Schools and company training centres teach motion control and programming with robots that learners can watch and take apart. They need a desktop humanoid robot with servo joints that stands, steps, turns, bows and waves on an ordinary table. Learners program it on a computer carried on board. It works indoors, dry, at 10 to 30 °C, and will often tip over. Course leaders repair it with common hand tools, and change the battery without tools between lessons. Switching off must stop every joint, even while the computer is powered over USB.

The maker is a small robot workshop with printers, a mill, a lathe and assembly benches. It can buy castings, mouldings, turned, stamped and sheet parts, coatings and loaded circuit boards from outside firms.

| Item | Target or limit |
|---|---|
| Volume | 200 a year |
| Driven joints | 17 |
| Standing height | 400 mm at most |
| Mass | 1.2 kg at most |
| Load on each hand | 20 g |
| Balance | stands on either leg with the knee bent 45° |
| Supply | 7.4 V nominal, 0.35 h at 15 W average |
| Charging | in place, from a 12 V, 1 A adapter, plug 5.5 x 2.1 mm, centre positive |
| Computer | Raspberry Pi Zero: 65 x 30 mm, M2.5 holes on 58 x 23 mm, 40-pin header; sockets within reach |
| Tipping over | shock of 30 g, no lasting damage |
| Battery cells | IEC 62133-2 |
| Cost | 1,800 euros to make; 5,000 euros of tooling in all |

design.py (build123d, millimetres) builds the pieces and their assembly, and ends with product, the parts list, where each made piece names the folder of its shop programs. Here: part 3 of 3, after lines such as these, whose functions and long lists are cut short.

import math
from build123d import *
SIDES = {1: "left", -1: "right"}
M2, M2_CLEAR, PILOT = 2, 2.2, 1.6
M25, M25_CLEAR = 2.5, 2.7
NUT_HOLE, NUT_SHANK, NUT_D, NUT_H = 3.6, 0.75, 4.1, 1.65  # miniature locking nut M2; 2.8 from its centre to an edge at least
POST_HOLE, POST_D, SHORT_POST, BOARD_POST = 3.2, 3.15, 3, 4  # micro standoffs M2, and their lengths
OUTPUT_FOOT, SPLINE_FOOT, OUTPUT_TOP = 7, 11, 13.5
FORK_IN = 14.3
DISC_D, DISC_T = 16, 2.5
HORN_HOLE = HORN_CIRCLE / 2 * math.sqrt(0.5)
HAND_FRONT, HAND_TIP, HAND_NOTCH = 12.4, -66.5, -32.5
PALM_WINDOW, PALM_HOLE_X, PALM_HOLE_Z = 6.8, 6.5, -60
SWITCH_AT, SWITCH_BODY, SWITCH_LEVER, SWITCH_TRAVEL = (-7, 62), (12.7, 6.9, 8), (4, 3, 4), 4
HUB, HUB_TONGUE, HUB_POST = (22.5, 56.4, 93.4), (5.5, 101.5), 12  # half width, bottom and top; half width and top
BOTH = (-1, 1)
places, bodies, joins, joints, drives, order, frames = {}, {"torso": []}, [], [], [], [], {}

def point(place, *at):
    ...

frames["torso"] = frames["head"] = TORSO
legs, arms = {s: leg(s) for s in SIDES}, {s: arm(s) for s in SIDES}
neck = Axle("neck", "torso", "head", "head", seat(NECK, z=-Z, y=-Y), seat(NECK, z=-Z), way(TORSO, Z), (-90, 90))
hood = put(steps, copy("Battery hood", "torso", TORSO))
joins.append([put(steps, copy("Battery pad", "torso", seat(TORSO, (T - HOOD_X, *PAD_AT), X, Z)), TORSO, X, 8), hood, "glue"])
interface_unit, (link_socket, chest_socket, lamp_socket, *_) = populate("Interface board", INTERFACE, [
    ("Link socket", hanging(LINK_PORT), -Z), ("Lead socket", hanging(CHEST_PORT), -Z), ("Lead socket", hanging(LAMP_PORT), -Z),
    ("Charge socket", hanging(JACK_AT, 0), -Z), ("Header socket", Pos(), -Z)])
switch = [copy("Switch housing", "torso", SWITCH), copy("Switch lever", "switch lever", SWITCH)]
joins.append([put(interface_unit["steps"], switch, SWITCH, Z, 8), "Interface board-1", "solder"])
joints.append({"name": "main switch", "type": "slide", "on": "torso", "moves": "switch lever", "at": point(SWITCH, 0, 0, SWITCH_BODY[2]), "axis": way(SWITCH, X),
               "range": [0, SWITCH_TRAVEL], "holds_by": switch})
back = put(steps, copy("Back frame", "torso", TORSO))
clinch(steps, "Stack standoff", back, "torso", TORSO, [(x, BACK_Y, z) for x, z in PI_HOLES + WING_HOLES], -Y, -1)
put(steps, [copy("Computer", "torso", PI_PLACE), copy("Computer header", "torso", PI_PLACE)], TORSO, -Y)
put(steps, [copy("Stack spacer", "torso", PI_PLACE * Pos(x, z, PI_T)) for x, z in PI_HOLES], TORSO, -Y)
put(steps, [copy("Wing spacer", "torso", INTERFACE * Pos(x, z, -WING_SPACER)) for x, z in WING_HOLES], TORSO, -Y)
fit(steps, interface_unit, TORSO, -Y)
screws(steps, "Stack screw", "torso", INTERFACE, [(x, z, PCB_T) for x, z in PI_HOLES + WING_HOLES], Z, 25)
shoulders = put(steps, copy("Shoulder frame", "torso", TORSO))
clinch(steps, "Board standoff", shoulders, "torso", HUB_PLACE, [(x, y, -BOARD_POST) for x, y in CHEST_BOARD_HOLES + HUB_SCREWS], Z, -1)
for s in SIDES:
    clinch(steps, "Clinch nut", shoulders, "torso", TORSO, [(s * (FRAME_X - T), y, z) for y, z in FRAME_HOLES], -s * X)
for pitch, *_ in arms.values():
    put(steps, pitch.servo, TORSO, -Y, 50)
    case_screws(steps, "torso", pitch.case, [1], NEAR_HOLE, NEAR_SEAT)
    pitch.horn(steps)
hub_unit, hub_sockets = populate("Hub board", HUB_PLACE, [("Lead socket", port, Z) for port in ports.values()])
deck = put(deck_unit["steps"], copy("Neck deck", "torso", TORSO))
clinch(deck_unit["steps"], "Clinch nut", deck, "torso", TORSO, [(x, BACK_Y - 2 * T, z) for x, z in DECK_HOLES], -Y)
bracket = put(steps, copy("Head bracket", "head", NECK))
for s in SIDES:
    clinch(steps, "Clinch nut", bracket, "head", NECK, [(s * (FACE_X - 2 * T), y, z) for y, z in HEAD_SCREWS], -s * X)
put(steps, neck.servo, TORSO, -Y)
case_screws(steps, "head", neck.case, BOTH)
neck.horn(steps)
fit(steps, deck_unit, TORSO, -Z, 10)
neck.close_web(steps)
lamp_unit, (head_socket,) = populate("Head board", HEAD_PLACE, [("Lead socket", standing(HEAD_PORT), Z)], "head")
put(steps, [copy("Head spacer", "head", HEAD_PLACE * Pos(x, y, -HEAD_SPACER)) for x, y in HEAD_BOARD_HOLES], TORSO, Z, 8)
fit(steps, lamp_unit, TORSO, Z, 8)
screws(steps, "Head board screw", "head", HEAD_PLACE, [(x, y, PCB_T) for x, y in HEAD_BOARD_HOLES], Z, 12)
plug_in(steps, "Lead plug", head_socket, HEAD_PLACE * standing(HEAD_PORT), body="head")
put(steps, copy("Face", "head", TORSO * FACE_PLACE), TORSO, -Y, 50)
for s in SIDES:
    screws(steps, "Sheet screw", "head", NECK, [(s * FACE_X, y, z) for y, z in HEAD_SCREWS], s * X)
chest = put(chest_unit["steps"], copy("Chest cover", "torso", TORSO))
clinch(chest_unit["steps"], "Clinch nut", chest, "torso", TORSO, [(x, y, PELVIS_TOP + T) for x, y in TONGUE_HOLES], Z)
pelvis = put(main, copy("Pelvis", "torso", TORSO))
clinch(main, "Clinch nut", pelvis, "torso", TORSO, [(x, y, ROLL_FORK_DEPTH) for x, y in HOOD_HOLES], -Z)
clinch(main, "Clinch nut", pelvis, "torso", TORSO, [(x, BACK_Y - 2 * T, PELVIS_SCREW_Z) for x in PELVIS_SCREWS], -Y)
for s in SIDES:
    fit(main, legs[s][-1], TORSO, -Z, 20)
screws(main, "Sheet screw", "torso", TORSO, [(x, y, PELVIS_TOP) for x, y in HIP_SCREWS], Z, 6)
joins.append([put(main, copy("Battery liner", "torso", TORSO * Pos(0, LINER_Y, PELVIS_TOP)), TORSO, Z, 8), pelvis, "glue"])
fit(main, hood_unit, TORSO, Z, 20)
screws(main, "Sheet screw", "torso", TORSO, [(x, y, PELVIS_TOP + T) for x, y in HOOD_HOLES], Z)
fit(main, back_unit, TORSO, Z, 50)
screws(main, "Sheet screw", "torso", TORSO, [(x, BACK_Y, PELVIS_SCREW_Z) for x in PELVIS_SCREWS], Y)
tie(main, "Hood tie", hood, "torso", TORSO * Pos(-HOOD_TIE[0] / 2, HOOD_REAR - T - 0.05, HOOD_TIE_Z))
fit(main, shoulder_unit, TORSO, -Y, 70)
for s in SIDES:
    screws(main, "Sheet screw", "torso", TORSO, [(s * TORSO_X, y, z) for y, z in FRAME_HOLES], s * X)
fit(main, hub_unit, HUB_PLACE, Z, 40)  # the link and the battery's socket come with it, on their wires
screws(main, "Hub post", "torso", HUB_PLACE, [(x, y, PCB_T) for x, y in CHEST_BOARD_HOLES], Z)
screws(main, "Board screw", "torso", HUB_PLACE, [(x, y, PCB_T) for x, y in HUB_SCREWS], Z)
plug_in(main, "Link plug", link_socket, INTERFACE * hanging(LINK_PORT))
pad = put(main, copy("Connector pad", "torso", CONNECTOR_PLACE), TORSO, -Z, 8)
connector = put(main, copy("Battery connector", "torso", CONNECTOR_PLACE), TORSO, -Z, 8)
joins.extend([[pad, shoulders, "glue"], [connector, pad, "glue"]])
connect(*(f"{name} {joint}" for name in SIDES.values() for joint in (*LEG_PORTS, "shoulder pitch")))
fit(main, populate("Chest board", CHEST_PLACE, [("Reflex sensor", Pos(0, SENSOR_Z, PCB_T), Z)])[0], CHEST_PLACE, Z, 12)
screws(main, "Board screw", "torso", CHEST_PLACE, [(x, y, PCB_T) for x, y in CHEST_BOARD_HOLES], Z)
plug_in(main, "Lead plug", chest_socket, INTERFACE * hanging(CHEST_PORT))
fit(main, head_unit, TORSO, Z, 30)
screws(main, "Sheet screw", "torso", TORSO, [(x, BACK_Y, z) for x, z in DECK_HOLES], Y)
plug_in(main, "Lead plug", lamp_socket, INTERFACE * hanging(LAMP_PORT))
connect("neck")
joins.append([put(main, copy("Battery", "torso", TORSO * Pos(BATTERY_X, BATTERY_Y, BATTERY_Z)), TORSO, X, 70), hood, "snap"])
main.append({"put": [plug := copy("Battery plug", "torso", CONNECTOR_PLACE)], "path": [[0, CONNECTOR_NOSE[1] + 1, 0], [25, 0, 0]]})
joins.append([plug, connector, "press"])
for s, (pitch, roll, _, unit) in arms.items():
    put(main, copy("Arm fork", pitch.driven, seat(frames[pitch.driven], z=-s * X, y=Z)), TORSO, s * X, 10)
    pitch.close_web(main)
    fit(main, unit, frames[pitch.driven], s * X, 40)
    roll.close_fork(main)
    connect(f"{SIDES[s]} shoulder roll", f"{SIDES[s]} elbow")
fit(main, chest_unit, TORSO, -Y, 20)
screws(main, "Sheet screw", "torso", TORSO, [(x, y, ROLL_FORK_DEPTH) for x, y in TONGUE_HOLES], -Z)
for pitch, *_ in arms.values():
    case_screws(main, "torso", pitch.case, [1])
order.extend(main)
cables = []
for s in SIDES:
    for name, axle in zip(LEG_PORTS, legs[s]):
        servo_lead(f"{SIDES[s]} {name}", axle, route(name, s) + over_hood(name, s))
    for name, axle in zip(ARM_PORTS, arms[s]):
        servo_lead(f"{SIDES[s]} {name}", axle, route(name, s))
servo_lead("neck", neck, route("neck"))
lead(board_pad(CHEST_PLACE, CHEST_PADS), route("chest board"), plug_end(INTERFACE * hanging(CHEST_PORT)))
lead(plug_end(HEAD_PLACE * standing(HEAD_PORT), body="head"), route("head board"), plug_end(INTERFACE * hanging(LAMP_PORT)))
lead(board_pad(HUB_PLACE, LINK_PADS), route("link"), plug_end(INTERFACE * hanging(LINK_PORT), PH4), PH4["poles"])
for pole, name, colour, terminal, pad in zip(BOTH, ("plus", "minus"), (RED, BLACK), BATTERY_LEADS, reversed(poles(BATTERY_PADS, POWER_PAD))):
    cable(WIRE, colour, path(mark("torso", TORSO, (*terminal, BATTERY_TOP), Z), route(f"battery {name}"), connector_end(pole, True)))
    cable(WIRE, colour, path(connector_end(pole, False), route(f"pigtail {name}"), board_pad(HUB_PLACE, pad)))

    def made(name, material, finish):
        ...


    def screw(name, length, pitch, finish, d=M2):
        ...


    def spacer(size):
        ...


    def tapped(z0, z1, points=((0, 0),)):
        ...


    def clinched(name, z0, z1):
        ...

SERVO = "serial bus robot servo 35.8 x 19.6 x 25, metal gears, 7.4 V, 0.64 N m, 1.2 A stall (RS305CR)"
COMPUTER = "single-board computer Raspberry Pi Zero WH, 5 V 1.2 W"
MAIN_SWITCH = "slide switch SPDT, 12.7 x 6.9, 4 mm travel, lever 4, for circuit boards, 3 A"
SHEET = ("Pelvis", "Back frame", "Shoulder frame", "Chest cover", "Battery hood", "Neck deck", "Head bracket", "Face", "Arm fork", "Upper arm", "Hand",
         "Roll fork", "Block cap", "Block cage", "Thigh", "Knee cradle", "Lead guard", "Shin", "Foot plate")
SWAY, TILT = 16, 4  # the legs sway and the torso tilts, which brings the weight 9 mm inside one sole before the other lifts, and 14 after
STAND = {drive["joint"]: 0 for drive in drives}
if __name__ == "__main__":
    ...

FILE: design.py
    def flat_leg(s, sway, tilt, hip, knee):
        """The leg on side s, with its sole level."""
        return {f"{SIDES[s]} {joint}": angle for joint, angle in (("hip roll", sway - tilt), ("hip pitch", hip), ("knee", knee), ("ankle pitch", knee - hip), ("ankle roll", sway))}

    def stride(s):
        """Shifts the weight over the other foot, lifts the leg on side s with a swing of the arms, and comes back."""
        up, down = SIDES[s], SIDES[-s]
        shift = STAND | flat_leg(-s, -SWAY, -TILT, 21, 42) | flat_leg(s, SWAY, TILT, 0, 0)
        swing = {f"{down} shoulder pitch": 45, f"{down} elbow": 50, f"{up} shoulder pitch": -30, "neck": 20 * s}
        lift = shift | flat_leg(-s, -SWAY, -TILT, 10, 20) | flat_leg(s, SWAY - TILT, TILT, 45, 80) | swing
        return [{"move": pose, "seconds": seconds} for pose, seconds in ((shift, 0.8), (lift, 0.6), (shift, 0.6), (STAND, 0.8))]

    product = {
        "name": "17-servo educational humanoid robot",
        "yearly": 200,
        "pieces": {
            **{name: entry for piece in SHEET for name, entry in made(piece, "aluminium 5052-H32", "anodised aluminium").items()},
            **made("Sole", "ABS", "#26282a plastic"),
            **made("Battery pad", "foam", "black foam"),
            **made("Battery liner", "ABS", "black plastic"),
            **made("Idler", "aluminium 6061-T6", "black anodised aluminium"),
            **made("Idler bush", "acetal (POM)", "black plastic"),
            **made("Stud", "phosphor bronze", "bronze"),
            **made("Interface board", "FR4", "black"),
            **made("Hub board", "FR4", "black"),
            **made("Chest board", "FR4", "black"),
            **made("Head board", "FR4", "black"),
            "Servo case": {"bought": SERVO, "material": "PA6-GF30", "finish": "#303338 plastic", "grams": 27},
            "Servo output": {"bought": SERVO, "material": "brass", "finish": "brass", "grams": 1, "threads": tapped(OUTPUT_TOP, OUTPUT_TOP - 6)},
            "Horn": {"bought": "round aluminium servo horn 16 mm, 20-tooth spline, four M2 holes", "material": "aluminium 6061-T6", "finish": "black anodised aluminium",
                     "threads": tapped(FORK_IN, FORK_IN - DISC_T, [(i * HORN_HOLE, k * HORN_HOLE) for i in BOTH for k in BOTH])},
            "Computer": {"bought": COMPUTER, "material": "FR4", "finish": "#2f5d2a plastic", "grams": 9},
            "Computer header": {"bought": COMPUTER, "material": "PBT-GF30", "finish": "black plastic", "grams": 2},
            "Header socket": {"bought": "GPIO socket for Raspberry Pi boards, 40 poles, 3 A", "material": "PBT-GF30", "finish": "black plastic", "grams": 1.7},
            "Lead socket": {"bought": "JST B3B-PH-K socket, 3 poles, 2 A", "material": "PA6", "finish": "natural white nylon", "grams": 0.2},
            "Lead plug": {"bought": "JST PHR-3 plug, 3 poles, 2 A", "material": "PA6", "finish": "black plastic", "grams": 0.2},
            "Link socket": {"bought": "JST B4B-PH-K socket, 4 poles, 2 A", "material": "PA6", "finish": "natural white nylon", "grams": 0.2},
            "Link plug": {"bought": "JST PHR-4 plug, 4 poles, 2 A", "material": "PA6", "finish": "natural white nylon", "grams": 0.2},
            "Reflex sensor": {"bought": "reflective infrared sensor TCRT5000", "material": "PC", "finish": "#3a4256 plastic", "grams": 0.3},
            "Battery": {"bought": "lithium polymer battery pack 2S 7.4 V 800 mAh 30C, hard case, with a protection and balancing board that reads its thermistor",
                        "material": "ABS", "finish": "#4a4e4e plastic", "grams": 62},
            "Battery connector": {"bought": "socket of a latching battery connector, 2 poles, 25 A", "material": "PA6", "finish": "#ddd5bd plastic", "grams": 2},
            "Battery plug": {"bought": "plug of a latching battery connector, 2 poles, 25 A", "material": "PA6", "finish": "#ddd5bd plastic", "grams": 2},
            "Connector pad": {"bought": "self-adhesive hook and loop tape 7 x 11", "material": "PA6", "finish": "black plastic", "grams": 0.1},
            "Switch housing": {"bought": MAIN_SWITCH, "material": "pa66", "finish": "black plastic", "grams": 1.5},
            "Switch lever": {"bought": MAIN_SWITCH, "material": "pa66", "finish": "black plastic", "grams": 0.3},
            "Charge socket": {"bought": "upright DC socket 5.5 x 2.1 for circuit boards, 2.5 A", "material": "PBT-GF30", "finish": "black plastic", "grams": 1.8},
            "Case screw": screw("low-head tapping screw 2 x 6, cross recess, head 3", 6, -0.6, "nickel"),
            "Horn screw": screw("low-head screw M2 x 3.5, cross recess, head 3.5, with locking patch", 3.5, 0.4, "nickel"),
            "Sheet screw": screw("low-head screw M2 x 5, cross recess, head 3.5", 5, 0.4, "nickel"),
            "Centre screw": screw("truss-head screw M2 x 6, cross recess, with locking patch", 6, 0.4, "blackened steel"),
            "Wafer screw": screw("wafer-head screw M2 x 3.5, cross recess, head 5.8, with locking patch", 3.5, 0.4, "blackened steel"),

            "Pivot screw": screw("wafer-head tapping screw 2 x 6, cross recess, head 5.8", 6, -0.6, "blackened steel"),
            "Board screw": screw("pan-head screw M2 x 5, cross recess, with locking patch", 5, 0.4, "nickel"),
            "Head board screw": screw("pan-head tapping screw 2 x 10, cross recess", 10, -0.6, "nickel"),
            "Stack screw": screw("low-head screw M2.5 x 18, cross recess, head 4.5, with locking patch", 18, 0.45, "nickel", M25),
            "Clinch nut": clinched("miniature self-clinching locking nut M2, for a 3.6 hole", NUT_H, -NUT_SHANK),
            "Lock nut": {"bought": "ISO10511 M2"},
            "Short standoff": clinched("self-clinching micro standoff M2 x 3, for a 3.2 hole", SHORT_POST, 0),
            "Board standoff": clinched("self-clinching micro standoff M2 x 4, for a 3.2 hole", BOARD_POST, 0),
            "Stack standoff": {"bought": "STANDOFF M2.5x6"},
            "Hub post": {"bought": "hexagon standoff M2 x 12, male and female, with locking patch", "material": "brass", "finish": "nickel",
                         "threads": [{"male": True, "d": M2, "pitch": 0.4, "from": [0, 0, 0], "to": [0, 0, -BOARD_POST]}, *tapped(HUB_POST, HUB_POST - 5)]},
            "Head spacer": spacer("M2 x 4"),
            "Stack spacer": spacer("M2.5 x 11"),
            "Wing spacer": spacer("M2.5 x 12.5"),
            **{name: {"bought": "cable tie 2.5 x 100, nylon, 80 N", "material": "pa66", "finish": "black plastic", "flexible": True} for name in ("Arm tie", "Thigh tie", "Hood tie")},
        },
        "bodies": bodies,
        "joins": joins,
        "joints": joints,
        "drives": drives,
        # The hands are fixed plates, which carry only what is hooked on them.
        "tools": [{"on": f"Hand-{n}", "at": point(frames[f"{name} forearm"], 0, -HAND_FRONT, PALM_HOLE_Z), "payload_kg": 0.02} for n, name in enumerate(SIDES.values(), 1)],
        "balances": True,
        "cables": cables,
        "order": order,
        "show": [
            {"move": {"main switch": SWITCH_TRAVEL}, "seconds": 0.2},
            {"light": True, "seconds": 0.2},
            *stride(1),
            *stride(-1),
            {"move": {"left shoulder roll": 110, "right shoulder roll": 60, "left elbow": 70, "neck": 50}, "seconds": 0.7},
            {"move": {"left shoulder roll": 60, "right shoulder roll": 110, "left elbow": 0, "right elbow": 70, "neck": -50}, "seconds": 0.7},
            {"move": STAND, "seconds": 0.7},
        ],
        "spec": {"grams": 1000, "volts": 7.4, "watts": 15, "run_hours": 0.35},
    }
